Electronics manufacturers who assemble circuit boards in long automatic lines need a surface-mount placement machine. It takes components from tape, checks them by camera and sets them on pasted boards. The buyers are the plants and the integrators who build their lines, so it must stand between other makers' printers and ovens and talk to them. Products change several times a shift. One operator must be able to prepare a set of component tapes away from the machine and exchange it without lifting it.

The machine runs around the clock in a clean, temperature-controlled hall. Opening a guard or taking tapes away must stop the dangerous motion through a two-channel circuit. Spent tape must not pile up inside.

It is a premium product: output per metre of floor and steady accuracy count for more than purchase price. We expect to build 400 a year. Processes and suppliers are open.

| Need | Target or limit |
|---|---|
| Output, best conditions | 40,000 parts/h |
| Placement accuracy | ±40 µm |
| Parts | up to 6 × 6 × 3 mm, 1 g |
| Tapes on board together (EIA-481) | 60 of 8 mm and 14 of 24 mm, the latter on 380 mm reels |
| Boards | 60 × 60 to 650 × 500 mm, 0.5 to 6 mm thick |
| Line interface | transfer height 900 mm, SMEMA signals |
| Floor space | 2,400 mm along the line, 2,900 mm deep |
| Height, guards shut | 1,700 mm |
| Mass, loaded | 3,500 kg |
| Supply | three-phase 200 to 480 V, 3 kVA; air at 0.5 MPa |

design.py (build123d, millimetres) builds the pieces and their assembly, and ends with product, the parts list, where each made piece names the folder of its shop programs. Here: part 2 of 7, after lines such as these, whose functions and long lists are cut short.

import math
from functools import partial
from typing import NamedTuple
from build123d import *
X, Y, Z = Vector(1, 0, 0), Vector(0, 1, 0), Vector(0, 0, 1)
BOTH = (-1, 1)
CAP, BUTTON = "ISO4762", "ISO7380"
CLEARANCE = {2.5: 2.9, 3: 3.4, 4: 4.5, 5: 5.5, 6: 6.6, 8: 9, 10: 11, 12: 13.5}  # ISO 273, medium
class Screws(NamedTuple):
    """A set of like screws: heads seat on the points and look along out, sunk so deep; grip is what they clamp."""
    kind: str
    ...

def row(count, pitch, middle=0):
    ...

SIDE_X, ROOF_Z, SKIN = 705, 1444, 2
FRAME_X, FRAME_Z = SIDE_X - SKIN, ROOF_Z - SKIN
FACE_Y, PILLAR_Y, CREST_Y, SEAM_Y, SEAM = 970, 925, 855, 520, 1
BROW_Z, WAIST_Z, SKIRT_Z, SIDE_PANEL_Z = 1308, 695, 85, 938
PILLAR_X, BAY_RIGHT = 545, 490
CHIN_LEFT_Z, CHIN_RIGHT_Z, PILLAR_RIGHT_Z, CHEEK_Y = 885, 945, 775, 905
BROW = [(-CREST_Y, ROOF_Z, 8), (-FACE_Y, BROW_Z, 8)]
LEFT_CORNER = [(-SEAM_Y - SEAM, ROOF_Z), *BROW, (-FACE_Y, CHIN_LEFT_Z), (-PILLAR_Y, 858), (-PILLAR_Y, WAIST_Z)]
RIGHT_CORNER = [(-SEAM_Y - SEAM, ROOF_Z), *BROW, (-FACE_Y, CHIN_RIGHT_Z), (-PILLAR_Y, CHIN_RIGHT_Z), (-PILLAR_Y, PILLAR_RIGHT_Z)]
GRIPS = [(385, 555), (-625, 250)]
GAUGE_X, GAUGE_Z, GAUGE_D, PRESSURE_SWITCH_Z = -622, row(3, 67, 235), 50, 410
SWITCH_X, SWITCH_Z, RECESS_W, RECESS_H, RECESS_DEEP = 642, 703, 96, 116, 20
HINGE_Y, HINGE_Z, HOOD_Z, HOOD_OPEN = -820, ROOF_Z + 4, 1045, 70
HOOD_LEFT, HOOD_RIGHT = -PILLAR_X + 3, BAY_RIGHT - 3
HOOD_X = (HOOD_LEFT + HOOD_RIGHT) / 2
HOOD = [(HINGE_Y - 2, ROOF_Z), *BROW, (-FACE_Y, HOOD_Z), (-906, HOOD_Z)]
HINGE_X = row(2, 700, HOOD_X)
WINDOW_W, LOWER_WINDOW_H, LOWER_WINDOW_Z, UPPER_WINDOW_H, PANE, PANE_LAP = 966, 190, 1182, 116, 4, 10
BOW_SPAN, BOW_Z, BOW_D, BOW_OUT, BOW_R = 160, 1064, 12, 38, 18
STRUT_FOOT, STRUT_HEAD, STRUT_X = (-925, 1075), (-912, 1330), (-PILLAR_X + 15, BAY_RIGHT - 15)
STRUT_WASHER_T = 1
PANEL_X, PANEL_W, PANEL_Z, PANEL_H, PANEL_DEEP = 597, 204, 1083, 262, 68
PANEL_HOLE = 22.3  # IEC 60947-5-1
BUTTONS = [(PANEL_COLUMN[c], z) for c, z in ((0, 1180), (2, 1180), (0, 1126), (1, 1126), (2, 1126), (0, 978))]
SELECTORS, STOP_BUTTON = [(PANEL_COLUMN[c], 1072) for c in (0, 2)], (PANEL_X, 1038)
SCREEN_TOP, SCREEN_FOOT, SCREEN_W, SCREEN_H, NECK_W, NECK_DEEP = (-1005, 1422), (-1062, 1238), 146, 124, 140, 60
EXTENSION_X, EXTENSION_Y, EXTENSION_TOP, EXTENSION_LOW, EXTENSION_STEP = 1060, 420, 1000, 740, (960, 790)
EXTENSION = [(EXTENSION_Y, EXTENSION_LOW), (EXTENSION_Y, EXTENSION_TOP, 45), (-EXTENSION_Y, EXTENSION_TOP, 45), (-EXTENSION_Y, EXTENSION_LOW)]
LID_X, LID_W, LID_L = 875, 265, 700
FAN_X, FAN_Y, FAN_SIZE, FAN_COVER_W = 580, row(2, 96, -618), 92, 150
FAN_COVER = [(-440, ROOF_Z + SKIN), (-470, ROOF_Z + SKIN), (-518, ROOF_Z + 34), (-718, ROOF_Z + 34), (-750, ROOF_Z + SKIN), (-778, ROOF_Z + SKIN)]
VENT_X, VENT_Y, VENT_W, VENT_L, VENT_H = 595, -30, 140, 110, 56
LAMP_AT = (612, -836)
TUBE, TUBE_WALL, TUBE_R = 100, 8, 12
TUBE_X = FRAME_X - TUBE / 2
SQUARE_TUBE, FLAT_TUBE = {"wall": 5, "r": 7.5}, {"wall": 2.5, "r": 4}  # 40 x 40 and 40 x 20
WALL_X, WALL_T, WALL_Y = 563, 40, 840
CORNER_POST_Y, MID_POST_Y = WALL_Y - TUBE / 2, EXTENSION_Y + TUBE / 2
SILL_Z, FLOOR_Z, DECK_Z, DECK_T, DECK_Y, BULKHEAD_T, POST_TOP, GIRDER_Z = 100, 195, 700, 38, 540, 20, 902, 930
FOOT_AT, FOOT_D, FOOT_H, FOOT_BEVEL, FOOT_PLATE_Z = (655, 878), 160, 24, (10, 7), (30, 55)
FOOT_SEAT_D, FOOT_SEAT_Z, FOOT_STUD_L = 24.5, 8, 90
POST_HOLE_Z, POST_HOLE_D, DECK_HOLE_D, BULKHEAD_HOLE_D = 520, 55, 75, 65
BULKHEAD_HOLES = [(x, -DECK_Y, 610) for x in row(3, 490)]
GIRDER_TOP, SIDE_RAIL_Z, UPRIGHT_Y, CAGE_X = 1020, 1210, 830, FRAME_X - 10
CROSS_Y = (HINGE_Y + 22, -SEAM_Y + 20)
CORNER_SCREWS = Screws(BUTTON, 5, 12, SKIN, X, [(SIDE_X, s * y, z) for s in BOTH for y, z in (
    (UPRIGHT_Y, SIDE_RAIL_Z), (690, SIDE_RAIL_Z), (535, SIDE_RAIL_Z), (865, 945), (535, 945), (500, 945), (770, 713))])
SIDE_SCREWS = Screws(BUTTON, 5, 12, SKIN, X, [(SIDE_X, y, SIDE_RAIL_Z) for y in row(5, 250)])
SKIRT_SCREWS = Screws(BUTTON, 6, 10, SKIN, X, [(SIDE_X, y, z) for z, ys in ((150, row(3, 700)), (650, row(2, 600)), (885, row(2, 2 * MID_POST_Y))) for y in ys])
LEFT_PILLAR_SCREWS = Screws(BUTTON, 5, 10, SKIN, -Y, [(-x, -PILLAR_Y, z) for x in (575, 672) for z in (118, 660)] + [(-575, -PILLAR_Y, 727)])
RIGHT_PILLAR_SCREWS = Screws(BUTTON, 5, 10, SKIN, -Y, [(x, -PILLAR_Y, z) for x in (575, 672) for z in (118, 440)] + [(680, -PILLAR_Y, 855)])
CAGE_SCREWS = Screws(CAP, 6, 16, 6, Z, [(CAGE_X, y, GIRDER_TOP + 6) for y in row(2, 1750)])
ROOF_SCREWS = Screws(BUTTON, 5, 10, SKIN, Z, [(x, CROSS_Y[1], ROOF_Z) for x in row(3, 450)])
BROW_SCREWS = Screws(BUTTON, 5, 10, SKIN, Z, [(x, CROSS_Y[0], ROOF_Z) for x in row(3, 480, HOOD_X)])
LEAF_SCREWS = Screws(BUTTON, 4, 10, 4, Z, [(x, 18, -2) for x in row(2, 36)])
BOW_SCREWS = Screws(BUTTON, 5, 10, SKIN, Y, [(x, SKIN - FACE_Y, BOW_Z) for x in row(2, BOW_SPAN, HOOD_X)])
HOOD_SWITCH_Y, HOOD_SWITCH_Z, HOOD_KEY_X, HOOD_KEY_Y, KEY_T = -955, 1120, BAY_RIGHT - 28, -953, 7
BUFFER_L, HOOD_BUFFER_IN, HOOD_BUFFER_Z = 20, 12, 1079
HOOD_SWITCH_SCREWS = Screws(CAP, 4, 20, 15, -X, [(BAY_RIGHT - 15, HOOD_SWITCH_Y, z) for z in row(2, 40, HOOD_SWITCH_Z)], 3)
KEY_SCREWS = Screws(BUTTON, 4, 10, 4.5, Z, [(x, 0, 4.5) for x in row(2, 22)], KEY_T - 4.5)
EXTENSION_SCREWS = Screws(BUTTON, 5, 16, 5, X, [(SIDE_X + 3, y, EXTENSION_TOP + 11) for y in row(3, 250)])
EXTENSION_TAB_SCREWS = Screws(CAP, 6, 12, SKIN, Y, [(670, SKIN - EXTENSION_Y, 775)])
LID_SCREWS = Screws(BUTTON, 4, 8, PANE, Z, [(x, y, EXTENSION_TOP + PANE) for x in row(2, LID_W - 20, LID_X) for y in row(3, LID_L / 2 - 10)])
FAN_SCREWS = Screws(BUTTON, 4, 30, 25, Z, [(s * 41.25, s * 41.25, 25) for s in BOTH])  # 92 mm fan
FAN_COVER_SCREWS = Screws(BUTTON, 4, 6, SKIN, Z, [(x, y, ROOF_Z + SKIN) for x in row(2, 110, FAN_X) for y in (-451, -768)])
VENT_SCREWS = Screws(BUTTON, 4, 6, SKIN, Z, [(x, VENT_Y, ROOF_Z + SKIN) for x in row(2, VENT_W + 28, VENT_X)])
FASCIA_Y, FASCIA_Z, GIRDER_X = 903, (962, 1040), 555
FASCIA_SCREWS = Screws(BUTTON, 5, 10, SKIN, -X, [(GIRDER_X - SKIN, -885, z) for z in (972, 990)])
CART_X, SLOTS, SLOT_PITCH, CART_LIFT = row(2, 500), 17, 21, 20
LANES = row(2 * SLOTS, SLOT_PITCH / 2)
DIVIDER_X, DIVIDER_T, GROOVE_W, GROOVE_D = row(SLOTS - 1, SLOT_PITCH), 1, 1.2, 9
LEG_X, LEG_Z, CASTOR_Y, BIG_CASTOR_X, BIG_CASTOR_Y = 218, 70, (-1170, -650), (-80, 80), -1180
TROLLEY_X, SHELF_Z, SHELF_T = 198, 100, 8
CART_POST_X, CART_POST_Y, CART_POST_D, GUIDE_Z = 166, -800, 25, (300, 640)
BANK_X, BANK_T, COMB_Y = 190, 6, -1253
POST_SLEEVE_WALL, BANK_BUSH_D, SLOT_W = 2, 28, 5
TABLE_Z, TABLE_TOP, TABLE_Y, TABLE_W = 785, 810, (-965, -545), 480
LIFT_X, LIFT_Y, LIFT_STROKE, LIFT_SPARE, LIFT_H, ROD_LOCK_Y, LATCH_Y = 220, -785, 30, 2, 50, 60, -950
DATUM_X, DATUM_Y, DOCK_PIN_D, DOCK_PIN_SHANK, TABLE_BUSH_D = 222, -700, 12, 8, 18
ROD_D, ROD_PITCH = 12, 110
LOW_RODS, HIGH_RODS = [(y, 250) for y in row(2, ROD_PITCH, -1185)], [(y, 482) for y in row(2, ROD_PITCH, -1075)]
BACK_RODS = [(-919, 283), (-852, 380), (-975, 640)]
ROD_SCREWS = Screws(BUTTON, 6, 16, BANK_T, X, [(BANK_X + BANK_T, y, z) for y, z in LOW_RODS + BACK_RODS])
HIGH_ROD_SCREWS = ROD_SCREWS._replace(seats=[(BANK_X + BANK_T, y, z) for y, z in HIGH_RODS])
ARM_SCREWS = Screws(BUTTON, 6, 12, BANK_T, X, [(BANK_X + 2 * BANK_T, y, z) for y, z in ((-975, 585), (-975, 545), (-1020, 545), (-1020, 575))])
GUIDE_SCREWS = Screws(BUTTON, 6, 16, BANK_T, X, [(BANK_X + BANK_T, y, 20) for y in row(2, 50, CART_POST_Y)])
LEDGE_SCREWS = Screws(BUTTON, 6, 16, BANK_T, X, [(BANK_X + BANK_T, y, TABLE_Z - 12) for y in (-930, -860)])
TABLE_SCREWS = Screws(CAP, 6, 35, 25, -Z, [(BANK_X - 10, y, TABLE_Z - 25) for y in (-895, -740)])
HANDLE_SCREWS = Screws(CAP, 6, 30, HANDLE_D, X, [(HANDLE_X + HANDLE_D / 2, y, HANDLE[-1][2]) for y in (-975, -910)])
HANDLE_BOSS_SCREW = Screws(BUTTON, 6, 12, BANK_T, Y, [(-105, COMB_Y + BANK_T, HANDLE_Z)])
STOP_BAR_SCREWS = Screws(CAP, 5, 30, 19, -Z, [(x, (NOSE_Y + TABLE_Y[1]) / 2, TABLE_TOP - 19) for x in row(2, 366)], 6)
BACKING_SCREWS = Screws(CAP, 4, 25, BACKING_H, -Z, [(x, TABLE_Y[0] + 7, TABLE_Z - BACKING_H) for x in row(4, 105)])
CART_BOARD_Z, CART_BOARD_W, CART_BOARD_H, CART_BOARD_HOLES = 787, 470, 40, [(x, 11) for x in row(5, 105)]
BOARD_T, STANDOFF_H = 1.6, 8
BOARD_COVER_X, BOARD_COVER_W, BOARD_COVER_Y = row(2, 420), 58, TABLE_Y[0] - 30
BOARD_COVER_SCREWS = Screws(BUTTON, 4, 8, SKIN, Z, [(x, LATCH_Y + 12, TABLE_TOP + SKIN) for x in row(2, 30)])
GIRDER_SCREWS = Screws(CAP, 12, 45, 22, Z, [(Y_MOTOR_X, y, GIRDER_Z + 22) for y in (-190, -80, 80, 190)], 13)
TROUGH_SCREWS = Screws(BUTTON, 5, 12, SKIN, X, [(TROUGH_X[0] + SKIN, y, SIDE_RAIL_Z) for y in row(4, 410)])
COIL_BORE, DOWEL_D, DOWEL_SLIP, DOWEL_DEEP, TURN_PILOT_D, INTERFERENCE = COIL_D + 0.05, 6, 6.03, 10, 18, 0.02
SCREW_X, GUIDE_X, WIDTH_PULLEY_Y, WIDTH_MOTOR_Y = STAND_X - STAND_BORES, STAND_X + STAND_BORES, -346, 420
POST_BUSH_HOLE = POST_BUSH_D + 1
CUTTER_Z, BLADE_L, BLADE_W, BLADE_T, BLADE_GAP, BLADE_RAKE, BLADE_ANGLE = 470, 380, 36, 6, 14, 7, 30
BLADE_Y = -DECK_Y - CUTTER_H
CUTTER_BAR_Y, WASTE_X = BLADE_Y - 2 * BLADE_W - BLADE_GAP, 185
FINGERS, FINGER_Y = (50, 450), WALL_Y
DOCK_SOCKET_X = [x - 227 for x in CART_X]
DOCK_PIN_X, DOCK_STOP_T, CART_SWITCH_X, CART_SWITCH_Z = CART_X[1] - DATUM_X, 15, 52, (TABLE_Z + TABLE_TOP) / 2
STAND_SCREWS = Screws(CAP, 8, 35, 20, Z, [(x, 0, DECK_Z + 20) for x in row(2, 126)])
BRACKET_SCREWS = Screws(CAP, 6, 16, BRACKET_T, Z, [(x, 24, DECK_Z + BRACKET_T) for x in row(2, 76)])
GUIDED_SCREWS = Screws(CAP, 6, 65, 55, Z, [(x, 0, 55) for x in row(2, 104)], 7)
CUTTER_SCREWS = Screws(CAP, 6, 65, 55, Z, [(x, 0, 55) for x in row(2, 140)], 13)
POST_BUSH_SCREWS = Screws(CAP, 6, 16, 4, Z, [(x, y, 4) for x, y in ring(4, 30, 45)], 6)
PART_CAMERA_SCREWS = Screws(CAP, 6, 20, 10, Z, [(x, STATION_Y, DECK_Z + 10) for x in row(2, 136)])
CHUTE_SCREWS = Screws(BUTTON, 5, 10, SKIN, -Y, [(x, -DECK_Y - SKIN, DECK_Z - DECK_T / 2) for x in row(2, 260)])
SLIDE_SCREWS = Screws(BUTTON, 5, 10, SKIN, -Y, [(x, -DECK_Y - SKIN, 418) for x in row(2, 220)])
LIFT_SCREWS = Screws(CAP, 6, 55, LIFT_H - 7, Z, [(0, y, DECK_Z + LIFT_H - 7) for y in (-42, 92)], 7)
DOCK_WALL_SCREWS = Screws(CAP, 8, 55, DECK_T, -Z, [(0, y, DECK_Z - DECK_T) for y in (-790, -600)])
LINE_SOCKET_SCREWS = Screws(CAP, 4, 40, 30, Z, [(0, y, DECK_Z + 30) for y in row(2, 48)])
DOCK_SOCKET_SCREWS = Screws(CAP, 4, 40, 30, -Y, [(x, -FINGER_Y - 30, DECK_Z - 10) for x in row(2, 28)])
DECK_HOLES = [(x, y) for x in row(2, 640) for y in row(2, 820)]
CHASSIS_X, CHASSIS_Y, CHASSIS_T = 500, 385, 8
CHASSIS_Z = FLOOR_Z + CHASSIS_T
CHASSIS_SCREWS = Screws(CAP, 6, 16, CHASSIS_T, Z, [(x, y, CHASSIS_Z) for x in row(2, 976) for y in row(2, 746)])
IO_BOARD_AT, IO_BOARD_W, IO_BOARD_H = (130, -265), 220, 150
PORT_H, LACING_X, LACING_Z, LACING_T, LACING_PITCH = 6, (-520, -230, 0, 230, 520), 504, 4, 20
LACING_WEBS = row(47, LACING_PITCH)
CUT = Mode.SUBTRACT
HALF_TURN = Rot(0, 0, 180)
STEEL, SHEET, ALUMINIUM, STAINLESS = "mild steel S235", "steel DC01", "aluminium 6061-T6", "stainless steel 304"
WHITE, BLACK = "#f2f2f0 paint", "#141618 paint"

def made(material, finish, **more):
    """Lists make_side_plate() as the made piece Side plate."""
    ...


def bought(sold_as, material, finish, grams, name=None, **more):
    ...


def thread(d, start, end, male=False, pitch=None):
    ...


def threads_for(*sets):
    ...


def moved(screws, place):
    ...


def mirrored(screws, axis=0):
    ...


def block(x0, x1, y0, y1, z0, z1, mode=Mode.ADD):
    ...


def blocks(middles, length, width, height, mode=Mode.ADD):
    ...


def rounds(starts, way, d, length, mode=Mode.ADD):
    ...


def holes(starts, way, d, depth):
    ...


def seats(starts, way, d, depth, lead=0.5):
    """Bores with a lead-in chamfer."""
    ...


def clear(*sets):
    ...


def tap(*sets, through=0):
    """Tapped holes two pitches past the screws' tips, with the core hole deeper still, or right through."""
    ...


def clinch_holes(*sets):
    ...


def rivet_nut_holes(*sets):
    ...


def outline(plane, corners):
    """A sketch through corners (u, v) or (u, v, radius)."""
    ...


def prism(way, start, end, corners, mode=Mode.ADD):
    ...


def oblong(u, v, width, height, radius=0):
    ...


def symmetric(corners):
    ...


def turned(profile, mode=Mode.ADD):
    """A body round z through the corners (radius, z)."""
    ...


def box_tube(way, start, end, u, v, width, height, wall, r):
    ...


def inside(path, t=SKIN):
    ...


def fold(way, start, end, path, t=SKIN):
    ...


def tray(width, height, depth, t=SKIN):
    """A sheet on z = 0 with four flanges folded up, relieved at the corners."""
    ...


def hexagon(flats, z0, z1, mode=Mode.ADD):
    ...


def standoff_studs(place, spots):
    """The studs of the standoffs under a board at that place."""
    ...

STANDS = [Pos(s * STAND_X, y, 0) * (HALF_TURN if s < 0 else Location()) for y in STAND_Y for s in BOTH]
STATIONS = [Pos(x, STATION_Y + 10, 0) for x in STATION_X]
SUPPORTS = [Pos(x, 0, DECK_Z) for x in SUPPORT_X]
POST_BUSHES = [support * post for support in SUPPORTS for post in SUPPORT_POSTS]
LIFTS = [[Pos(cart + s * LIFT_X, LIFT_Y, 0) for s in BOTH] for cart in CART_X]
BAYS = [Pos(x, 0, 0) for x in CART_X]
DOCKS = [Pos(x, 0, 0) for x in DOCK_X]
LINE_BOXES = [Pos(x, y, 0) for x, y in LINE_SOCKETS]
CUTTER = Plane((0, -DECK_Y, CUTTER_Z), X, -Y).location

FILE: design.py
MOVING_BLADE = Pos(0, BLADE_Y, CUTTER_Z + 30)
FIXED_BLADE = Pos(0, CUTTER_BAR_Y, CUTTER_Z + 30.1 + 2 * BLADE_T) * Rot(180, 0, 0)
WIDTH_BRACKET = Pos(SCREW_X, WIDTH_MOTOR_Y, 0)
IO_BOARD = Pos(*IO_BOARD_AT, CHASSIS_Z + STANDOFF_H)


def both_halves(*sets):
    return [*sets, *[moved(s, HALF_TURN) for s in sets]]


def at_each(screws, places):
    sets = [moved(screws, place) for place in places]
    return sets[0]._replace(seats=[p for s in sets for p in s.seats])


@made(STEEL, BLACK)
def make_base_wall():
    with BuildPart() as wall:
        prism(X, WALL_X, WALL_X + WALL_T, symmetric([(WALL_Y, SILL_Z), (WALL_Y, POST_TOP), (EXTENSION_Y, POST_TOP), (EXTENSION_Y, DECK_Z, 20)]))
        prism(X, WALL_X, WALL_X + WALL_T, oblong(0, 395, 820, 410, 20), CUT)
    return wall.part


@made(STEEL, BLACK)
def make_deck():
    edge = symmetric([(FINGERS[0], FINGER_Y), (FINGERS[0], DECK_Y, 20), (FINGERS[1], DECK_Y, 20), (FINGERS[1], FINGER_Y), (WALL_X, FINGER_Y)][::-1])
    with BuildPart() as deck:
        prism(Z, DECK_Z - DECK_T, DECK_Z, edge + [(-c[0], -c[1], *c[2:]) for c in edge])
        holes([(x, y, DECK_Z) for x, y in DECK_HOLES], -Z, DECK_HOLE_D, DECK_T)
        holes([bush.position for bush in POST_BUSHES], -Z, POST_BUSH_HOLE, DECK_T)
        tap(at_each(POST_BUSH_SCREWS, POST_BUSHES))
        tap(at_each(STAND_SCREWS, STANDS), at_each(GUIDED_SCREWS, SUPPORTS), moved(BRACKET_SCREWS, WIDTH_BRACKET), at_each(LINE_SOCKET_SCREWS, LINE_BOXES))
        clear(*both_halves(at_each(DOCK_WALL_SCREWS, DOCKS)))
        tap(*both_halves(at_each(BRACKET_SCREWS, STATIONS), PART_CAMERA_SCREWS, at_each(CHUTE_SCREWS, BAYS),
                         at_each(LIFT_SCREWS, LIFTS[0] + LIFTS[1]), at_each(DOCK_SOCKET_SCREWS, [Pos(x, 0, 0) for x in DOCK_SOCKET_X])))
    return deck.part


@made(STEEL, BLACK)
def make_bulkhead():
    with BuildPart() as bulkhead:
        block(-WALL_X, WALL_X, -DECK_Y, BULKHEAD_T - DECK_Y, SILL_Z, DECK_Z - DECK_T)
        holes(BULKHEAD_HOLES, Y, BULKHEAD_HOLE_D, BULKHEAD_T)
        holes([(x, -DECK_Y, 280) for x in row(8, 120)], Y, 80, BULKHEAD_T)
        tap(at_each(moved(CUTTER_SCREWS, CUTTER), BAYS), at_each(SLIDE_SCREWS, BAYS))
    return bulkhead.part


@made(STEEL, BLACK)
def make_base_floor():
    with BuildPart() as floor:
        block(-WALL_X, WALL_X, BULKHEAD_T - DECK_Y, DECK_Y - BULKHEAD_T, FLOOR_Z - 20, FLOOR_Z)
        prism(Z, FLOOR_Z - 20, FLOOR_Z, oblong(0, 0, 2 * CHASSIS_X - 50, 2 * CHASSIS_Y - 50, 30), CUT)
        tap(CHASSIS_SCREWS)
    return floor.part


@made(STEEL, BLACK)
def make_sill():
    with BuildPart() as sill:
        box_tube(Y, TUBE - WALL_Y, WALL_Y - TUBE, TUBE_X, SILL_Z + TUBE / 2, TUBE, TUBE, TUBE_WALL, TUBE_R)
        tap(SKIRT_SCREWS, through=TUBE_WALL)
    return sill.part


@made(STEEL, BLACK)
def make_waist_rail():
    with BuildPart() as rail:
        box_tube(Y, -EXTENSION_Y, EXTENSION_Y, TUBE_X, DECK_Z - TUBE / 2, TUBE, TUBE, TUBE_WALL, TUBE_R)
        tap(SKIRT_SCREWS, through=TUBE_WALL)
    return rail.part


@made(STEEL, BLACK)
def make_corner_post():
    with BuildPart() as post:
        box_tube(Z, FOOT_PLATE_Z[1], POST_TOP, TUBE_X, 0, TUBE, TUBE, TUBE_WALL, TUBE_R)
        holes([(TUBE_X, -TUBE / 2, z) for z in (POST_HOLE_Z, SWITCH_Z)], Y, POST_HOLE_D, TUBE)
        tap(at_each(CORNER_SCREWS, [Pos(0, s * CORNER_POST_Y, 0) for s in BOTH]), through=TUBE_WALL)
    return post.part


@made(STEEL, BLACK)
def make_middle_post():
    tab = moved(EXTENSION_TAB_SCREWS, Pos(0, MID_POST_Y, 0))
    with BuildPart() as post:
        box_tube(Z, SILL_Z + TUBE, POST_TOP, TUBE_X, 0, TUBE, TUBE, TUBE_WALL, TUBE_R)
        holes([(TUBE_X, -TUBE / 2, POST_HOLE_Z)], Y, POST_HOLE_D, TUBE)
        tap(tab, mirrored(tab, 1), moved(SKIRT_SCREWS, Pos(0, MID_POST_Y, 0)), through=TUBE_WALL)
    return post.part


@made(STEEL, BLACK)
def make_wall_cap():
    with BuildPart() as cap:
        blocks([((WALL_X + FRAME_X) / 2, 0, (POST_TOP + GIRDER_Z) / 2)], FRAME_X - WALL_X, WALL_Y - EXTENSION_Y, GIRDER_Z - POST_TOP)
        tap(GIRDER_SCREWS, through=GIRDER_Z - POST_TOP)
    return cap.part


@made(STEEL, BLACK, threads=[thread(24, *[(*FOOT_AT, z) for z in FOOT_PLATE_Z])])
def make_foot_plate():
    with BuildPart() as plate:
        prism(Z, *FOOT_PLATE_Z, [(505, 725, 20), (FRAME_X, 725, 5), (FRAME_X, PILLAR_Y, 5), (505, PILLAR_Y, 40)])
        holes([(*FOOT_AT, 0)], Z, 24, FOOT_PLATE_Z[1])
    return plate.part


@made(STEEL, BLACK)
def make_levelling_foot():
    """The jack screw turns in its seat, by a 12 mm key from above."""
    seat = FOOT_SEAT_D / 2
    with BuildPart() as foot:
        turned([(0, 0), (FOOT_D / 2, 0), (FOOT_D / 2, FOOT_H - FOOT_BEVEL[1]), (FOOT_D / 2 - FOOT_BEVEL[0], FOOT_H), (seat, FOOT_H), (seat, FOOT_SEAT_Z), (0, FOOT_SEAT_Z)])
    return foot.part


@made(STEEL, BLACK)
def make_cover_stay():
    with BuildPart() as stay:
        rounds([(0, -WALL_Y, 0)], -Y, 16, PILLAR_Y - SKIN - WALL_Y)
        tap(LEFT_PILLAR_SCREWS._replace(seats=[(0, -PILLAR_Y, 0)]))
    return stay.part


@made(STEEL, "#2b2f30 paint")
def make_dock_guide():
    with BuildPart() as guide:
        box_tube(Z, 320, 830, 0, 0, 40, 40, **SQUARE_TUBE)
    return guide.part


@made(STEEL, BLACK)
def make_lacing_bar():
    with BuildPart() as bar:
        block(-13, 13, BULKHEAD_T - DECK_Y, DECK_Y - BULKHEAD_T, LACING_Z - LACING_T, LACING_Z)
        blocks([(0, y, LACING_Z) for y in row(len(LACING_WEBS) + 1, LACING_PITCH)], 12, 10, 2 * LACING_T, CUT)  # for cable ties
    return bar.part


@bought("self-adhesive cable tie mount 19 x 19", "PA6", "white plastic", 1)
def make_tie_mount():
    with BuildPart() as mount:
        prism(Z, 0, 1.6, oblong(0, 0, 19, 19))
        prism(Z, 1.6, 4.5, oblong(0, 0, 9, 6))
        block(-2.5, 2.5, -3, 3, 1.6, 3.2, CUT)
    return mount.part


# ---- Cover frame
@made(STEEL, BLACK)
def make_frame_foot():
    with BuildPart() as foot:
        block(FRAME_X - 20, FRAME_X, -890, 890, GIRDER_TOP, GIRDER_TOP + 6)
        clear(CAGE_SCREWS)
    return foot.part


@made(STEEL, BLACK)
def make_frame_upright():
    with BuildPart() as upright:
        box_tube(Z, GIRDER_TOP + 6, FRAME_Z - 40, CAGE_X, 0, 20, 40, **FLAT_TUBE)
        rivet_nut_holes(moved(CORNER_SCREWS, Pos(0, UPRIGHT_Y, 0)))
    return upright.part


@made(STEEL, BLACK)
def make_frame_side_rail():
    with BuildPart() as rail:
        box_tube(Y, 20 - UPRIGHT_Y, UPRIGHT_Y - 20, CAGE_X, SIDE_RAIL_Z, 20, 40, **FLAT_TUBE)
        rivet_nut_holes(CORNER_SCREWS, SIDE_SCREWS, moved(TROUGH_SCREWS, HALF_TURN))
    return rail.part


@made(STEEL, BLACK)
def make_frame_top_rail():
    with BuildPart() as rail:
        box_tube(Y, -UPRIGHT_Y - 20, UPRIGHT_Y + 20, CAGE_X, FRAME_Z - 20, 20, 40, **FLAT_TUBE)
    return rail.part


@made(STEEL, BLACK)
def make_roof_beam():
    with BuildPart() as beam:
        box_tube(X, 20 - FRAME_X, FRAME_X - 20, CROSS_Y[1], FRAME_Z - 20, 40, 40, **SQUARE_TUBE)
        tap(ROOF_SCREWS, through=SQUARE_TUBE["wall"])
    return beam.part


@made(STEEL, BLACK)
def make_hinge_beam():
    with BuildPart() as beam:
        box_tube(X, 20 - FRAME_X, FRAME_X - 20, CROSS_Y[0], FRAME_Z - 20, 40, 40, **SQUARE_TUBE)
        tap(BROW_SCREWS, at_each(LEAF_SCREWS, HINGES), through=SQUARE_TUBE["wall"])
    return beam.part


# ---- Covers
SLOPE_TOP, SLOPE_FOOT = Vector(HOOD_X, -CREST_Y, ROOF_Z), Vector(HOOD_X, -FACE_Y, BROW_Z)
UPPER_WINDOW = Plane((SLOPE_TOP + SLOPE_FOOT) / 2, X, X.cross(SLOPE_TOP - SLOPE_FOOT))
LOWER_WINDOW = Plane((HOOD_X, -FACE_Y, LOWER_WINDOW_Z), X, -Y)
SCREEN = Plane((Vector(PANEL_X, *SCREEN_TOP) + Vector(PANEL_X, *SCREEN_FOOT)) / 2, X, X.cross(Vector(0, *SCREEN_TOP) - Vector(0, *SCREEN_FOOT)))
HINGES = [Pos(x, HINGE_Y, HINGE_Z) for x in HINGE_X]
FANS = [Pos(FAN_X, y, ROOF_Z) for y in FAN_Y]
STRUT_SHUT = math.dist(STRUT_FOOT, STRUT_HEAD)
HOOD_KEY = Plane((HOOD_KEY_X, HOOD_KEY_Y, HOOD_SWITCH_Z), Z, X).location


def slope_y(z):
    return -CREST_Y - (FACE_Y - CREST_Y) * (ROOF_Z - z) / (ROOF_Z - BROW_Z)


SCREEN_HOUSING = [(slope_y(SCREEN_TOP[1] - SKIN), SCREEN_TOP[1]), (*SCREEN_TOP, 6), (*SCREEN_FOOT, 6), (-FACE_Y, SCREEN_FOOT[1])]


@made(SHEET, WHITE)
def make_left_corner_face():
    with BuildPart() as face:
        fold(X, -SIDE_X, -PILLAR_X, LEFT_CORNER)
        clear(LEFT_PILLAR_SCREWS)
    return face.part


@made(SHEET, WHITE)
def make_left_corner_side():
    with BuildPart() as side:
        prism(X, -SIDE_X, -FRAME_X, [*inside(LEFT_CORNER), (-SEAM_Y - SEAM, WAIST_Z)])
        clear(mirrored(CORNER_SCREWS))
    return side.part


@made(SHEET, WHITE)
def make_left_corner_cheek():
    with BuildPart() as cheek:
        prism(X, -PILLAR_X - SKIN, -PILLAR_X, [(HINGE_Y, FRAME_Z), *inside(LEFT_CORNER)[1:], (-CHEEK_Y, WAIST_Z), (-CHEEK_Y, 1325, 10), (HINGE_Y, 1420)])
        holes([(-PILLAR_X, *STRUT_FOOT)], -X, CLEARANCE[5], SKIN)
    return cheek.part


@made(SHEET, WHITE)
def make_right_corner_face():
    with BuildPart() as face:
        fold(X, BAY_RIGHT, SIDE_X, RIGHT_CORNER)
        block(BAY_RIGHT, PILLAR_X, -PILLAR_Y - 12, -PILLAR_Y + SKIN, PILLAR_RIGHT_Z, CHIN_RIGHT_Z + SKIN, CUT)
        for z, height in ((PANEL_Z, PANEL_H - 16), (1264, 40)):  # cable ways into the operator box and the screen housing
            prism(Y, -FACE_Y, SKIN - FACE_Y, oblong(PANEL_X, z, PANEL_W - 16, height, 6), CUT)
        holes([fan.position for fan in FANS], -Z, FAN_SIZE - 6, SKIN)
        holes([(*LAMP_AT, ROOF_Z)], -Z, PANEL_HOLE, SKIN)
        clear(RIGHT_PILLAR_SCREWS)
        clinch_holes(FAN_COVER_SCREWS, at_each(FAN_SCREWS, FANS))
        prism(Y, -PILLAR_Y, SKIN - PILLAR_Y, oblong(SWITCH_X, 822, 30, 5, 1), CUT)  # memory card slot
    return face.part


@made(SHEET, WHITE)
def make_right_corner_side():
    with BuildPart() as side:
        prism(X, FRAME_X, SIDE_X, [*inside(RIGHT_CORNER)[:-1], (SKIN - PILLAR_Y, WAIST_Z), (-SEAM_Y - SEAM, WAIST_Z)])
        clear(CORNER_SCREWS)
    return side.part


@made(SHEET, WHITE)
def make_right_corner_cheek():
    with BuildPart() as cheek:
        prism(X, BAY_RIGHT, BAY_RIGHT + SKIN, [(HINGE_Y, FRAME_Z), *inside(RIGHT_CORNER)[1:4], (-CHEEK_Y, CHIN_RIGHT_Z + SKIN), (-CHEEK_Y, 1325, 10), (HINGE_Y, 1420)])
        holes([(BAY_RIGHT, *STRUT_FOOT)], X, CLEARANCE[5], SKIN)
        holes([(BAY_RIGHT, HOOD_SWITCH_Y, HOOD_SWITCH_Z)], X, 14, SKIN)  # for the hood switch's cable
        clinch_holes(HOOD_SWITCH_SCREWS)
    return cheek.part


@made(SHEET, WHITE)
def make_upper_side_panel():
    with BuildPart() as panel:
        block(FRAME_X, SIDE_X, -SEAM_Y, SEAM_Y, SIDE_PANEL_Z, FRAME_Z)
        block(FRAME_X, SIDE_X, 10 - EXTENSION_Y, EXTENSION_Y - 10, SIDE_PANEL_Z, SIDE_PANEL_Z + 20, CUT)
        clear(SIDE_SCREWS, CORNER_SCREWS, EXTENSION_SCREWS)
    return panel.part


@made(SHEET, BLACK)
def make_lower_side_panel():
    edge, top, beside = PILLAR_Y - SKIN - SEAM, WAIST_Z - SEAM, EXTENSION_Y + 2 * SEAM
    ear = [(SEAM_Y, SIDE_PANEL_Z - SEAM), (beside, SIDE_PANEL_Z - SEAM), (beside, EXTENSION_LOW + 10)]  # it covers the middle post
    with BuildPart() as panel:
        prism(X, FRAME_X, SIDE_X, symmetric([(edge, SKIRT_Z, 3), (edge, top), (SEAM_Y, top), *ear]))
        for y, z in GRIPS:
            prism(X, FRAME_X, SIDE_X, oblong(y, z, 40, 70, 3), CUT)
        clear(SKIRT_SCREWS)
    return panel.part


@bought("snap-in pocket pull 40 x 70", "ABS", "black plastic", 18)
def make_pocket_pull():
    with BuildPart() as pull:
        prism(X, 0, 2, oblong(0, 0, 48, 78, 5))
        prism(X, -18, 0, oblong(0, 0, 39.8, 69.8, 3))
        prism(Y, -8, 8, [(-SKIN, -35.5), (-SKIN, 35.5), (-8, 34.5), (-8, -34.5)])  # barbs
        prism(X, -16, 2, oblong(0, 0, 36, 66, 2), CUT)
    return pull.part


@made(SHEET, WHITE)
def make_left_pillar_cover():
    with BuildPart() as cover:
        fold(Z, FOOT_PLATE_Z[1] + SEAM, WAIST_Z - SEAM, [(-SIDE_X, -PILLAR_Y), (-PILLAR_X, -PILLAR_Y), (-PILLAR_X, -WALL_Y - 5)])
        holes([(GAUGE_X, -PILLAR_Y, z) for z in GAUGE_Z], Y, GAUGE_D + 0.4, SKIN)
        blocks([(GAUGE_X, -PILLAR_Y, PRESSURE_SWITCH_Z)], 30.2, 10, 26.2, CUT)
        clear(LEFT_PILLAR_SCREWS)
    return cover.part


@made(SHEET, WHITE)
def make_right_pillar_cover():
    with BuildPart() as cover:
        fold(Z, FOOT_PLATE_Z[1] + SEAM, PILLAR_RIGHT_Z - SEAM, [(PILLAR_X, -WALL_Y - 5), (PILLAR_X, -PILLAR_Y), (SIDE_X, -PILLAR_Y)])
        prism(Y, -PILLAR_Y, SKIN - PILLAR_Y, oblong(SWITCH_X, SWITCH_Z, RECESS_W - 6, RECESS_H - 6, 6), CUT)
        clear(RIGHT_PILLAR_SCREWS)
    return cover.part


@made(SHEET, WHITE)
def make_switch_recess():
    with BuildPart() as recess:
        tray(RECESS_W, RECESS_H, RECESS_DEEP)
        holes([(0, 0, 0)], Z, PANEL_HOLE, SKIN)
    return recess.part


@made(SHEET, WHITE)
def make_roof():
    with BuildPart() as roof:
        block(-SIDE_X, SIDE_X, -SEAM_Y, SEAM_Y, FRAME_Z, ROOF_Z)
        blocks([(x, VENT_Y, ROOF_Z) for x in row(7, 16, VENT_X)], 8, VENT_L - 40, 10, CUT)
        clear(ROOF_SCREWS, mirrored(ROOF_SCREWS, 1))
        clinch_holes(VENT_SCREWS, *both_halves(FAN_COVER_SCREWS))
    return roof.part


@made(SHEET, WHITE)
def make_roof_end():
    with BuildPart() as roof:
        fold(X, SEAM - PILLAR_X, BAY_RIGHT - SEAM, [(-SEAM_Y - SEAM, ROOF_Z - 20), (-SEAM_Y - SEAM, ROOF_Z), (HINGE_Y + 2, ROOF_Z)])
        clear(BROW_SCREWS, *[moved(LEAF_SCREWS, hinge) for hinge in HINGES])
    return roof.part


@made(SHEET, WHITE)
def make_fan_cover():
    with BuildPart() as cover:
        fold(X, FAN_X - FAN_COVER_W / 2, FAN_X + FAN_COVER_W / 2, FAN_COVER)
        blocks([(FAN_X, y, FAN_COVER[2][1]) for middle in FAN_Y for y in row(6, 12, middle)], FAN_SIZE, 6, 6, CUT)
        clear(FAN_COVER_SCREWS)
    return cover.part


@made(SHEET, WHITE)
def make_fan_cover_cheek():
    rear, *top, front = inside(FAN_COVER)[1:-1]
    with BuildPart() as cheek:
        prism(X, 0, SKIN, [rear[:2], *top, front[:2]])
        holes([(0, FAN_Y[0] - 30, ROOF_Z + 16)], X, 9, SKIN)
    return cheek.part


VENT = [(VENT_W / 2 + 24, SKIN), (VENT_W / 2, SKIN), (VENT_W / 2, VENT_H, 16), (-VENT_W / 2, VENT_H, 16), (-VENT_W / 2, SKIN), (-VENT_W / 2 - 24, SKIN)]


@made(SHEET, WHITE)
def make_vent_cowl():
    with BuildPart() as cowl:
        fold(Y, -VENT_L / 2, VENT_L / 2, VENT)
        clear(moved(VENT_SCREWS, Pos(-VENT_X, -VENT_Y, -ROOF_Z)))
    return cowl.part


@made(SHEET, WHITE)
def make_vent_grille():
    right, *top, left = inside(VENT)[1:-1]
    with BuildPart() as grille:
        prism(Y, 0, SKIN, [right[:2], *top, left[:2]])
        blocks([(x, 0, 24) for x in row(9, 12)], 4, 10, 28, CUT)
    return grille.part


@made(SHEET, BLACK)
def make_hood():
    with BuildPart() as hood:
        fold(X, HOOD_LEFT, HOOD_RIGHT, HOOD)
        for plane, height in ((UPPER_WINDOW, UPPER_WINDOW_H), (LOWER_WINDOW, LOWER_WINDOW_H)):
            extrude(outline(plane, oblong(0, 0, WINDOW_W, height, 6)), amount=-SKIN, mode=CUT)
        clear(BOW_SCREWS, *[moved(LEAF_SCREWS, hinge * HALF_TURN) for hinge in HINGES])
    return hood.part


@made(STEEL, BLACK)
def make_hood_rib():
    with BuildPart() as rib:
        prism(X, 0, 5, [(HINGE_Y - 8, FRAME_Z), *inside(HOOD)[1:3], (SKIN - FACE_Y, 1170), (-950, 1170), (-945, 1285, 10), (-895, 1320, 10), (HINGE_Y - 8, 1425)])
        holes([(0, *STRUT_HEAD)], X, 5, 5)
    return rib.part


@made(STEEL, BLACK)
def make_hood_bar():
    with BuildPart() as bar:
        block(HOOD_LEFT + 60, HOOD_RIGHT - 60, HINGE_Y - 28, HINGE_Y - 8, FRAME_Z - 6, FRAME_Z)
        tap(*[moved(LEAF_SCREWS, hinge * HALF_TURN) for hinge in HINGES], through=6)
    return bar.part


@made(ALUMINIUM, "#55595c paint")
def make_window_stiffener():
    with BuildPart() as bar:
        block(-10, 10, -LOWER_WINDOW_H / 2 - PANE_LAP, LOWER_WINDOW_H / 2 + PANE_LAP, -6, 0)
    return bar.part


def pane(height):
    with BuildPart() as window:
        prism(Z, -SKIN - PANE, -SKIN, oblong(0, 0, WINDOW_W + 2 * PANE_LAP, height + 2 * PANE_LAP, 8))
    return window.part


@made("PC", "dark grey clear")
def make_upper_window():
    return pane(UPPER_WINDOW_H)


@made("PC", "dark grey clear")
def make_lower_window():
    return pane(LOWER_WINDOW_H)


@bought("bow handle 160, 12 mm round, M5", "aluminium", BLACK, 60, threads=threads_for(BOW_SCREWS))
def make_hood_handle():
    left, right = row(2, BOW_SPAN, HOOD_X)
    with BuildPart() as handle:
        with BuildLine(Plane.XY.offset(BOW_Z)):
            FilletPolyline((left, -FACE_Y), (left, -FACE_Y - BOW_OUT), (right, -FACE_Y - BOW_OUT), (right, -FACE_Y), radius=BOW_R)
        with BuildSketch(Plane((left, -FACE_Y, BOW_Z), z_dir=Y)):
            Circle(BOW_D / 2)
        sweep()
        tap(BOW_SCREWS)
    return handle.part


TORQUE_HINGE = "torque hinge 60 x 52, 4 N m"


@bought(TORQUE_HINGE, "stainless steel", WHITE, 45)
def make_hinge_leaf():
    with BuildPart() as leaf:
        block(-30, 30, 4.5, 26, -4, -2)
        blocks([(s * 22.6, 2.5, -3) for s in BOTH], 14.8, 5, 2)
        rounds([(-30, 0, 0), (15.2, 0, 0)], X, 7.6, 14.8)
        rounds([(-30, 0, 0)], X, 4, 60)
        clear(LEAF_SCREWS)
    return leaf.part


@bought(TORQUE_HINGE, "stainless steel", WHITE, 35)
def make_hinge_flap():
    with BuildPart() as flap:
        block(-30, 30, -26, -4.5, -4, -2)
        block(-15, 15, -5, 0, -4, -2)
        rounds([(-15, 0, 0)], X, 7.6, 30)
        holes([(-15, 0, 0)], X, 4.05, 30)
        clear(moved(LEAF_SCREWS, HALF_TURN))
    return flap.part


GAS_SPRING = "gas spring with eyes 6/15, stroke 180, length 430, 60 N"


@bought(GAS_SPRING, "steel", BLACK, 110)
def make_gas_spring_tube():
    with BuildPart() as tube:
        turned([(0, 4), (2.5, 4), (2.5, 16), (7.5, 16), (7.5, 225), (3.05, 225), (3.05, 25), (0, 25)])
        rounds([(-3, 0, 0)], X, 12, 6)
        holes([(-3, 0, 0)], X, 6.1, 6)
    return tube.part


@bought(GAS_SPRING, "steel", "chrome", 50)
def make_gas_spring_rod():
    with BuildPart() as rod:
        rounds([(0, 0, 30)], Z, 5.9, STRUT_SHUT - 34)
        rounds([(-3, 0, STRUT_SHUT)], X, 12, 6)
        holes([(-3, 0, STRUT_SHUT)], X, 6.1, 6)
    return rod.part


def shoulder_screw(shoulder):
    with BuildPart() as screw:
        turned([(0, -8), (2.5, -8), (2.5, 0), (2.99, 0), (2.99, shoulder), (5, shoulder), (5, shoulder + 4.5), (0, shoulder + 4.5)])
        hexagon(3, shoulder + 2, shoulder + 4.5, CUT)
    return screw.part


@bought("shoulder screw 6 x 20, M5", "steel", "blackened steel", 8, threads=[thread(5, (0, 0, 0), (0, 0, -8), male=True)])
def make_strut_foot_pin():
    return shoulder_screw(20)


@bought("washer ISO 7089 M5, 300 HV", "steel", "zinc steel", 0.4)
def make_strut_washer():
    with BuildPart() as washer:
        turned([(2.65, 0), (5, 0), (5, STRUT_WASHER_T), (2.65, STRUT_WASHER_T)])
    return washer.part


@bought("shoulder screw 6 x 12, M5", "steel", "blackened steel", 6, threads=[thread(5, (0, 0, 0), (0, 0, -8), male=True)])
def make_strut_head_pin():
    return shoulder_screw(12)


@bought("coded magnetic safety switch, 2 channels, 5 mm range, 24 V, M8 plug", "PBT", "black plastic", 70)
def make_hood_switch():
    with BuildPart() as switch:
        prism(X, BAY_RIGHT - 18, BAY_RIGHT, oblong(HOOD_SWITCH_Y, HOOD_SWITCH_Z, 22, 60, 2))
        clear(HOOD_SWITCH_SCREWS)
    return switch.part


def coded_block(thickness):
    with BuildPart() as case:
        prism(Z, 0, thickness, oblong(0, 0, 34, 18, 2))
        clear(KEY_SCREWS)
        holes(KEY_SCREWS.seats, Z, 8.2, thickness)
    return case.part


@bought("coded magnet 34 x 18 x 7, the actuator of a safety switch", "PBT", "black plastic", 12)
def make_coded_key():
    return coded_block(KEY_T)


@made(STEEL, BLACK)
def make_hood_key_plate():
    with BuildPart() as plate:
        block(HOOD_KEY_X - 5, HOOD_KEY_X, HOOD_KEY_Y - 9, HOOD_KEY_Y + 9, HOOD_Z + SKIN, HOOD_SWITCH_Z + 20)
        tap(moved(KEY_SCREWS, HOOD_KEY), through=5)
    return plate.part


@made(STEEL, WHITE)
def make_buffer_lug():
    with BuildPart() as lug:
        block(0, HOOD_BUFFER_IN + 8, 0, 6, -9, 9)
        holes([(HOOD_BUFFER_IN, 0, 0)], Y, 6, 6)
    return lug.part


@made(SHEET, BLACK)
def make_fascia():
    with BuildPart() as fascia:
        fold(Z, *FASCIA_Z, [(-GIRDER_X, 28 - FASCIA_Y), (-GIRDER_X, -FASCIA_Y), (GIRDER_X, -FASCIA_Y), (GIRDER_X, 28 - FASCIA_Y)])
        for z, height in ((975, 7), (1003, 4)):  # two windows over each feeder slot
            blocks([(x, -FASCIA_Y, z) for cart in CART_X for x in row(SLOTS, SLOT_PITCH, cart)], 12, 10, height, CUT)
        clear(FASCIA_SCREWS, mirrored(FASCIA_SCREWS))
    return fascia.part


@made("acrylic", "white plastic")
def make_slot_strip():
    with BuildPart() as strip:
        prism(Y, SKIN - FASCIA_Y, SKIN + 2 - FASCIA_Y, oblong(0, 989, 380, 48, 2))
    return strip.part

@made(SHEET, WHITE)
def make_extension_cover():
    with BuildPart() as cover:
        fold(X, SIDE_X, EXTENSION_X, EXTENSION)
        block(EXTENSION_STEP[0], EXTENSION_X, -EXTENSION_Y, EXTENSION_Y, EXTENSION_LOW, EXTENSION_STEP[1], CUT)
        blocks([(SIDE_X - 25, s * (EXTENSION_Y - SKIN / 2), 785) for s in BOTH], 50, SKIN, 50)
        prism(Z, EXTENSION_TOP - SKIN, EXTENSION_TOP, oblong(LID_X, 0, LID_W - 40, LID_L - 40, 8), CUT)
        clinch_holes(LID_SCREWS)
        clear(EXTENSION_TAB_SCREWS, mirrored(EXTENSION_TAB_SCREWS, 1))
    return cover.part


@made(SHEET, WHITE)
def make_extension_end():
    edge = EXTENSION_Y - SKIN
    with BuildPart() as end:
        prism(X, EXTENSION_X - SKIN, EXTENSION_X, [(edge, EXTENSION_STEP[1]), *inside(EXTENSION)[1:3], (-edge, EXTENSION_STEP[1])])
        prism(X, EXTENSION_X - SKIN, EXTENSION_X, oblong(0, 878, 740, 126, 6), CUT)
    return end.part


@made(SHEET, WHITE)
def make_extension_floor():
    """It keeps an arm from reaching up past the conveyor to the heads."""
    step_x, step_z = EXTENSION_STEP
    with BuildPart() as floor:
        fold(Y, SKIN - EXTENSION_Y, EXTENSION_Y - SKIN, [(SIDE_X + SEAM, EXTENSION_LOW), (step_x, EXTENSION_LOW), (step_x, step_z), (EXTENSION_X - SKIN, step_z)])
    return floor.part


@made(STEEL, WHITE)
def make_extension_flange():
    with BuildPart() as flange:
        block(SIDE_X, SIDE_X + 3, -300, 300, EXTENSION_TOP, EXTENSION_TOP + 20)
        clear(EXTENSION_SCREWS)
    return flange.part


@made("acrylic", "#b9bab8 plastic")
def make_extension_lid():
    with BuildPart() as lid:
        prism(Z, EXTENSION_TOP, EXTENSION_TOP + PANE, oblong(LID_X, 0, LID_W, LID_L, 5))
        clear(LID_SCREWS)
    return lid.part


# ---- Operator's panel and fittings; panel devices seat on z = 0 and look along +z
@made(SHEET, WHITE)
def make_operator_box():
    with BuildPart() as box:
        tray(PANEL_W, PANEL_H, PANEL_DEEP)
        holes([(x - PANEL_X, PANEL_Z - z, 0) for x, z in (*BUTTONS, *SELECTORS, STOP_BUTTON)], Z, PANEL_HOLE, SKIN)
    return box.part


@made(SHEET, WHITE)
def make_screen_housing():
    with BuildPart() as housing:
        fold(X, PANEL_X - PANEL_W / 2, PANEL_X + PANEL_W / 2, SCREEN_HOUSING)
        extrude(outline(SCREEN, oblong(0, 0, SCREEN_W + 0.2, SCREEN_H + 0.2)), amount=-SKIN, mode=CUT)
    return housing.part


@made(SHEET, WHITE)
def make_screen_cheek():
    with BuildPart() as cheek:
        prism(X, 0, SKIN, [*inside(SCREEN_HOUSING), (-FACE_Y, BROW_Z, BROW[1][2] + SKIN)])
    return cheek.part


@made(SHEET, WHITE)
def make_screen_neck():
    (left, right), front = row(2, NECK_W, PANEL_X), -FACE_Y - NECK_DEEP
    with BuildPart() as neck:
        fold(Z, PANEL_Z + PANEL_H / 2, SCREEN_FOOT[1], [(left, -FACE_Y), (left, front), (right, front), (right, -FACE_Y)])
    return neck.part


TOUCH_SCREEN = "snap-in touch panel 7.5 inch, power over Ethernet, 8 W"


@bought(TOUCH_SCREEN, "ABS", "#dcdcda plastic", 520)
def make_screen_case():
    with BuildPart() as case:
        prism(Z, 0, 4, oblong(0, 0, SCREEN_W + 16, SCREEN_H + 16, 4))
        block(-SCREEN_W / 2, SCREEN_W / 2, -SCREEN_H / 2, SCREEN_H / 2, -22, 0)
        prism(Y, -15, 15, symmetric([(SCREEN_W / 2 + 0.6, -SKIN), (SCREEN_W / 2 - 0.5, -9)]))  # spring catches
        prism(Z, 1, 4, oblong(0, 0, SCREEN_W - 2, SCREEN_H - 2), CUT)
    return case.part


@bought(TOUCH_SCREEN, "glass", "#8f9496 plastic", 80)
def make_screen_glass():
    with BuildPart() as glass:
        prism(Z, 1, 2.5, oblong(0, 0, SCREEN_W - 2, SCREEN_H - 2))
    return glass.part


BUSH_THREAD = [thread(22, (0, 0, 0), (0, 0, -14), male=True, pitch=1)]
PUSH_BUTTON, STOP_SWITCH = "push button 22 mm, flush, 1 NO, 24 V", "latching mushroom stop switch 40 with a yellow collar, 22 mm fixing, 2 NC, 24 V"
MAIN_SWITCH, GAUGE = "main switch, 3 poles, 20 A, 690 V, 22 mm fixing", "snap-in panel pressure gauge 50, back entry"


def panel_device(*front):
    """A threaded 22 mm body behind the panel, and what stands in front of it."""
    turned([(0, -30), (10, -30), (10, -14), (11, -14), (11, 0), *front])


@bought("panel nut M22 x 1", "brass", "zinc steel", 6, threads=[thread(22, (0, 0, -SKIN), (0, 0, -SKIN - 4), pitch=1)])
def make_panel_nut():
    with BuildPart() as nut:
        hexagon(25, -SKIN - 4, -SKIN)
        holes([(0, 0, -SKIN)], -Z, 22, 4)
    return nut.part


@bought(PUSH_BUTTON, "zinc", "#6f7477 paint", 30, threads=BUSH_THREAD)
def make_push_button():
    with BuildPart() as button:
        panel_device((14, 0), (13, 5), (9, 5), (9, 1), (0, 1))
    return button.part


@bought(PUSH_BUTTON, "PC", "white plastic", 2)
def make_button_cap():
    with BuildPart() as cap:
        turned([(0, 1), (8.8, 1), (8.8, 6, 1), (0, 6)])
    return cap.part


@bought("selector switch 22 mm, 2 positions, 1 NO, 24 V", "PA6", "black plastic", 35, threads=BUSH_THREAD)
def make_selector():
    with BuildPart() as selector:
        panel_device((14, 0), (13, 7), (0, 7))
        prism(Z, 7, 20, oblong(0, 0, 7, 24, 3))
    return selector.part


@bought(STOP_SWITCH, "PA6", "#e8c61c plastic", 45, threads=BUSH_THREAD)
def make_stop_button():
    with BuildPart() as button:
        panel_device((21, 0), (21, 4), (15, 6), (14, 16), (0, 16))
    return button.part


@bought(STOP_SWITCH, "PA6", "#d0202a plastic", 15)
def make_stop_mushroom():
    with BuildPart() as head:
        turned([(0, 16), (11, 16), (11, 21), (20, 23), (20, 36, 6), (0, 38)])
    return head.part


@bought(MAIN_SWITCH, "PA6", "#27383a plastic", 70, threads=BUSH_THREAD)
def make_main_switch():
    with BuildPart() as switch:
        panel_device((30, 0), (28, 24), (0, 24))
        prism(Z, 24, 46, oblong(4, -6, 60, 18, 6))
    return switch.part


@bought(MAIN_SWITCH, "PA6", "black plastic", 90)
def make_main_switch_block():
    with BuildPart() as contacts:
        prism(Z, -34, -14, oblong(0, 0, 36, 36, 2))
        holes([(0, 0, -14)], -Z, 20, 16)
    return contacts.part


@bought(MAIN_SWITCH, "PA6", "#b8202a plastic", 8)
def make_main_switch_lock():
    with BuildPart() as slide:
        prism(Z, 24, 38, oblong(-4, 13, 32, 20, 4))
    return slide.part


@bought("cable gland M22 x 1 for 10 to 13 mm", "PA6", "grey plastic", 15, threads=BUSH_THREAD)
def make_mains_gland():
    with BuildPart() as gland:
        turned([(5.6, -14), (11, -14), (11, 0), (13, 0), (13, 14, 4), (5.6, 14)])
    return gland.part


@bought("signal lamp 34 x 66, three colours, 24 V, 22 mm fixing", "PC", "#e4e6e8 plastic", 70, threads=BUSH_THREAD)
def make_signal_lamp():
    with BuildPart() as lamp:
        panel_device((17, 0), *[c for z in (16, 32, 48) for c in ((17, z), (16, z + 0.5), (17, z + 1))], (17, 66, 3), (0, 66))
    return lamp.part


@bought(GAUGE, "ABS", "#2a2e30 plastic", 90)
def make_gauge():
    r = GAUGE_D / 2
    with BuildPart() as gauge:
        turned([(0, -24), (5, -24), (5, -18), (r, -18), (r, -8), (r + 0.7, -SKIN), (r, -SKIN), (r, 0), (29, 0), (28, 7, 2), (21, 7), (21, 2), (0, 2)])
        prism(Z, 3.2, 4, [(-4, -6), (-6, -4), (13, 13)])  # pointer
        rounds([(0, 0, 2)], Z, 5, 2.5)
    return gauge.part


@bought(GAUGE, "aluminium", "#dfe5e6 paint", 3)
def make_gauge_dial():
    with BuildPart() as dial:
        turned([(2.5, 2), (21, 2), (21, 3), (2.5, 3)])
        with Locations((0, 0, 3)), PolarLocations(17.5, 11, -45, 297):
            Box(4, 0.8, 0.6, mode=CUT)
    return dial.part


@bought("snap-in digital pressure switch 30 x 26, 24 V", "PBT", "black plastic", 45)
def make_pressure_switch():
    with BuildPart() as switch:
        block(-15, 15, -13, 13, -22, 0)
        prism(Z, 0, 5, oblong(0, 0, 35, 31, 2))
        prism(Y, -6, 6, symmetric([(15.6, -SKIN), (14.5, -9)]))  # spring catches
        block(-12, 12, -2, 11, 4.5, 5, CUT)
        blocks([(x, -9, 5) for x in row(3, 9)], 6, 4, 2)
    return switch.part


@bought("fan 92 x 25, 24 V 3 W", "PBT", "black plastic", 95)
def make_roof_fan():
    with BuildPart() as fan:
        prism(Z, 0, 25, oblong(0, 0, FAN_SIZE, FAN_SIZE, 5))
        holes([(0, 0, 0)], Z, FAN_SIZE - 5, 25)
        rounds([(0, 0, 0)], Z, 36, 23)
        with Locations((0, 0, 1.5)), PolarLocations(31, 4):
            Box(28, 4, 3)
        with Locations((0, 0, 13)), PolarLocations(28, 7):
            Box(26, 20, 1.2, rotation=(50, 0, 0))
        clear(FAN_SCREWS)
    return fan.part


# ---- Feeder cart
BOARD_COVERS = [Pos(x, 0, 0) for x in BOARD_COVER_X]
CART_BOARD = Plane((0, TABLE_Y[0] - STANDOFF_H, CART_BOARD_Z), X, -Y).location
CART_POST_TOP = GUIDE_Z[1] + 40
CART_KEY = Plane((CART_SWITCH_X - CART_X[1], TABLE_Y[1], CART_SWITCH_Z), X, Y).location
POST_CAP_SCREW = Screws(CAP, 8, 20, 5, Z, [(0, 0, CART_POST_TOP + 5)])


@made(STEEL, BLACK)
def make_trolley_leg():
    with BuildPart() as leg:
        prism(Z, LEG_Z, LEG_Z + 10, oblong(0, sum(CASTOR_Y) / 2, 44, CASTOR_Y[1] - CASTOR_Y[0] + 44, 10))
        holes([(0, y, LEG_Z) for y in CASTOR_Y], Z, CLEARANCE[10], 10)
    return leg.part


@made(STEEL, BLACK)
def make_trolley_side():
    with BuildPart() as side:
        prism(X, 0, BANK_T, [(-1235, LEG_Z + 10, 4), (-1235, 190, 6), (-800, 190, 20), (-700, 125, 6), (-700, LEG_Z + 10)])
    return side.part


@made(STEEL, BLACK)
def make_trolley_shelf():
    with BuildPart() as shelf:
        block(-TROLLEY_X, TROLLEY_X, -1232, -720, SHELF_Z, SHELF_Z + SHELF_T)
        prism(Z, SHELF_Z, SHELF_Z + SHELF_T, oblong(0, -980, 200, 300, 30), CUT)
        holes([(x, BIG_CASTOR_Y, SHELF_Z) for x in BIG_CASTOR_X], Z, 12, SHELF_T)
        holes([(s * CART_POST_X, CART_POST_Y, SHELF_Z) for s in BOTH], Z, CLEARANCE[12], SHELF_T)
    return shelf.part


@made(STEEL, BLACK)
def make_trolley_nose():
    with BuildPart() as nose:
        box_tube(Z, SHELF_Z + SHELF_T, 185, 0, 0, 40, 40, **SQUARE_TUBE)
    return nose.part


POST_FOOT_SCREW = Screws(CAP, 12, 30, SHELF_T, -Z, [(0, 0, SHELF_Z)])


@made("steel C45", "chrome")
def make_cart_post():
    with BuildPart() as post:
        rounds([(0, 0, SHELF_Z + SHELF_T)], Z, CART_POST_D, CART_POST_TOP - SHELF_Z - SHELF_T)
        tap(POST_FOOT_SCREW, POST_CAP_SCREW)
    return post.part


@made(STEEL, "zinc steel")
def make_post_cap():
    with BuildPart() as cap:
        rounds([(0, 0, CART_POST_TOP)], Z, 40, 5)
        clear(POST_CAP_SCREW)
    return cap.part


@made(STEEL, BLACK)
def make_post_sleeve():
    """The bank comes down on it when the cart is undocked."""
    with BuildPart() as sleeve:
        rounds([(0, 0, SHELF_Z + SHELF_T)], Z, 30, GUIDE_Z[0] - CART_LIFT - SHELF_Z - SHELF_T)
        holes([(0, 0, 0)], Z, 30 - 2 * POST_SLEEVE_WALL, GUIDE_Z[0])
    return sleeve.part


@made(ALUMINIUM, "aluminium")
def make_bank_guide():
    with BuildPart() as guide:
        block(CART_POST_X - 21, BANK_X, CART_POST_Y - 35, CART_POST_Y + 35, 0, 40)
        seats([(CART_POST_X, CART_POST_Y, 40)], -Z, BANK_BUSH_D, 40)
        tap(GUIDE_SCREWS)
    return guide.part


@bought("wrapped bush 25 x 28 x 40, PTFE lined", "steel", "bronze", 38)
def make_bank_bush():
    with BuildPart() as bush:
        turned([(12.55, 0), (BANK_BUSH_D / 2, 0), (BANK_BUSH_D / 2, 40), (12.55, 40)])
    return bush.part


@made(STEEL, BLACK)
def make_bank_side():
    with BuildPart() as side:
        prism(X, BANK_X, BANK_X + BANK_T, [(-720, TABLE_Z), (-960, TABLE_Z), (-960, 750, 5), (-995, 715, 10), (-995, 425, 30), (-1253, 260, 8),
                                           (-1253, 218, 3), (-1200, 218, 10), (-1190, 140, 10), (-720, 140, 10)])
        clear(ROD_SCREWS, LEDGE_SCREWS, *[moved(GUIDE_SCREWS, Pos(0, 0, z)) for z in GUIDE_Z])
        tap(ARM_SCREWS, HANDLE_SCREWS, through=BANK_T)
    return side.part


@made(STEEL, BLACK)
def make_rack_arm():
    with BuildPart() as arm:
        prism(X, BANK_X, BANK_X + BANK_T, [(-996, 595), (-1030, 595, 10), (-1146, 492, 8), (-1146, 466, 8), (-996, 466)])
        clear(HIGH_ROD_SCREWS)
        tap(ARM_SCREWS, through=BANK_T)
    return arm.part


@made(STEEL, BLACK)
def make_rack_strap():
    with BuildPart() as strap:
        prism(X, BANK_X + BANK_T, BANK_X + 2 * BANK_T, oblong(-997, 565, 74, 68, 6))
        clear(ARM_SCREWS)
    return strap.part


@made("stainless steel 303", "stainless steel")
def make_rack_rod():
    """A groove between each two slots takes a divider."""
    end = ROD_SCREWS._replace(seats=[(BANK_X + BANK_T, 0, 0)])
    with BuildPart() as rod:
        rounds([(-BANK_X, 0, 0)], X, ROD_D, 2 * BANK_X)
        with BuildSketch(), Locations(*[(x, ROD_D / 2) for x in DIVIDER_X]):
            Rectangle(GROOVE_W, ROD_D - GROOVE_D)
        revolve(axis=Axis.X, mode=CUT)
        tap(end, mirrored(end))
    return rod.part


def divider(corners, rods):
    """It drops into the rods' grooves and keeps the reels upright; it is lifted out for a wide reel."""
    with BuildPart() as plate:
        prism(X, -DIVIDER_T / 2, DIVIDER_T / 2, corners)
        for y, z in rods:
            prism(X, -DIVIDER_T, DIVIDER_T, oblong(y, z + GROOVE_D / 2 - 20, GROOVE_D + 1, 40, 2), CUT)
    return plate.part


@made("aluminium 5052-H32", BLACK)
def make_lower_divider():
    (y, z), *rods = LOW_RODS + BACK_RODS[:2]
    nose = [(COMB_Y + BANK_T + 1, z + 13, 2), (COMB_Y + BANK_T + 1, z + GROOVE_D / 2, 1), (y + 6, z + GROOVE_D / 2, 2), (y + 6, z - 12, 3)]
    return divider([*nose, (-990, z - 12, 20), (-945, 271, 10), (-895, 271, 10), (-872, 368, 5), (-839, 368, 3), (-839, 420, 10), (-995, 420, 30)], rods)


@made("aluminium 5052-H32", BLACK)
def make_upper_divider():
    return divider([(-1146, 490, 8), (-1146, 470, 5), (-988, 470, 10), (-988, 628, 3), (-962, 628, 3), (-962, 656, 5), (-1000, 656, 10), (-1030, 593, 10)],
                   HIGH_RODS + BACK_RODS[2:])


@made(STEEL, BLACK)
def make_rack_comb():
    """Its teeth mark the slots along the front rod, and it carries the handle's lower end."""
    _, z = LOW_RODS[0]
    with BuildPart() as comb:
        block(-BANK_X, BANK_X, COMB_Y, COMB_Y + BANK_T, z - 26, z + 9)
        blocks([(x, COMB_Y, z + 4) for x in row(SLOTS, SLOT_PITCH)], 16, 2 * BANK_T, 20, CUT)
        clear(HANDLE_BOSS_SCREW)
    return comb.part


@made(ALUMINIUM, "aluminium")
def make_table_ledge():
    with BuildPart() as ledge:
        block(BANK_X - 20, BANK_X, -950, -720, TABLE_Z - 25, TABLE_Z)
        clear(TABLE_SCREWS)
        tap(LEDGE_SCREWS, through=20)
    return ledge.part


@made(ALUMINIUM, "#6c6e6c aluminium")
def make_feeder_table():
    """Its tapered corners lead it between the dock's walls; its margins are lifted against the dock's heads."""
    with BuildPart() as table:
        prism(Z, TABLE_Z, TABLE_TOP, symmetric([(TABLE_W / 2, TABLE_Y[0]), (TABLE_W / 2, TABLE_Y[1] - 30), (TABLE_W / 2 - 8, TABLE_Y[1])]))
        blocks([(x, sum(TABLE_Y) / 2, TABLE_TOP) for x in LANES], SLOT_W, TABLE_Y[1] - TABLE_Y[0], 6, CUT)
        blocks([(0, LATCH_Y, TABLE_TOP)], TABLE_W, SLOT_W, 6, CUT)  # for the feeders' latches
        seats([(s * DATUM_X, DATUM_Y, TABLE_TOP) for s in BOTH], -Z, TABLE_BUSH_D, TABLE_TOP - TABLE_Z)
        clear(STOP_BAR_SCREWS)
        tap(TABLE_SCREWS, mirrored(TABLE_SCREWS), BACKING_SCREWS, moved(KEY_SCREWS, CART_KEY))
        tap(standoff_studs(CART_BOARD, CART_BOARD_HOLES), at_each(BOARD_COVER_SCREWS, BOARD_COVERS))
    return table.part


@bought("hardened bush DIN 179, 12 x 18 x 12", "steel", "ground steel", 13)
def make_table_bush():
    bore, outside = DOCK_PIN_D / 2 + 0.01, (TABLE_BUSH_D + INTERFERENCE) / 2
    with BuildPart() as bush:
        turned([(bore, -12.2), (outside, -12.2), (outside, -0.2), (bore + 1, -0.2), (bore, -1.2)])
    return bush.part
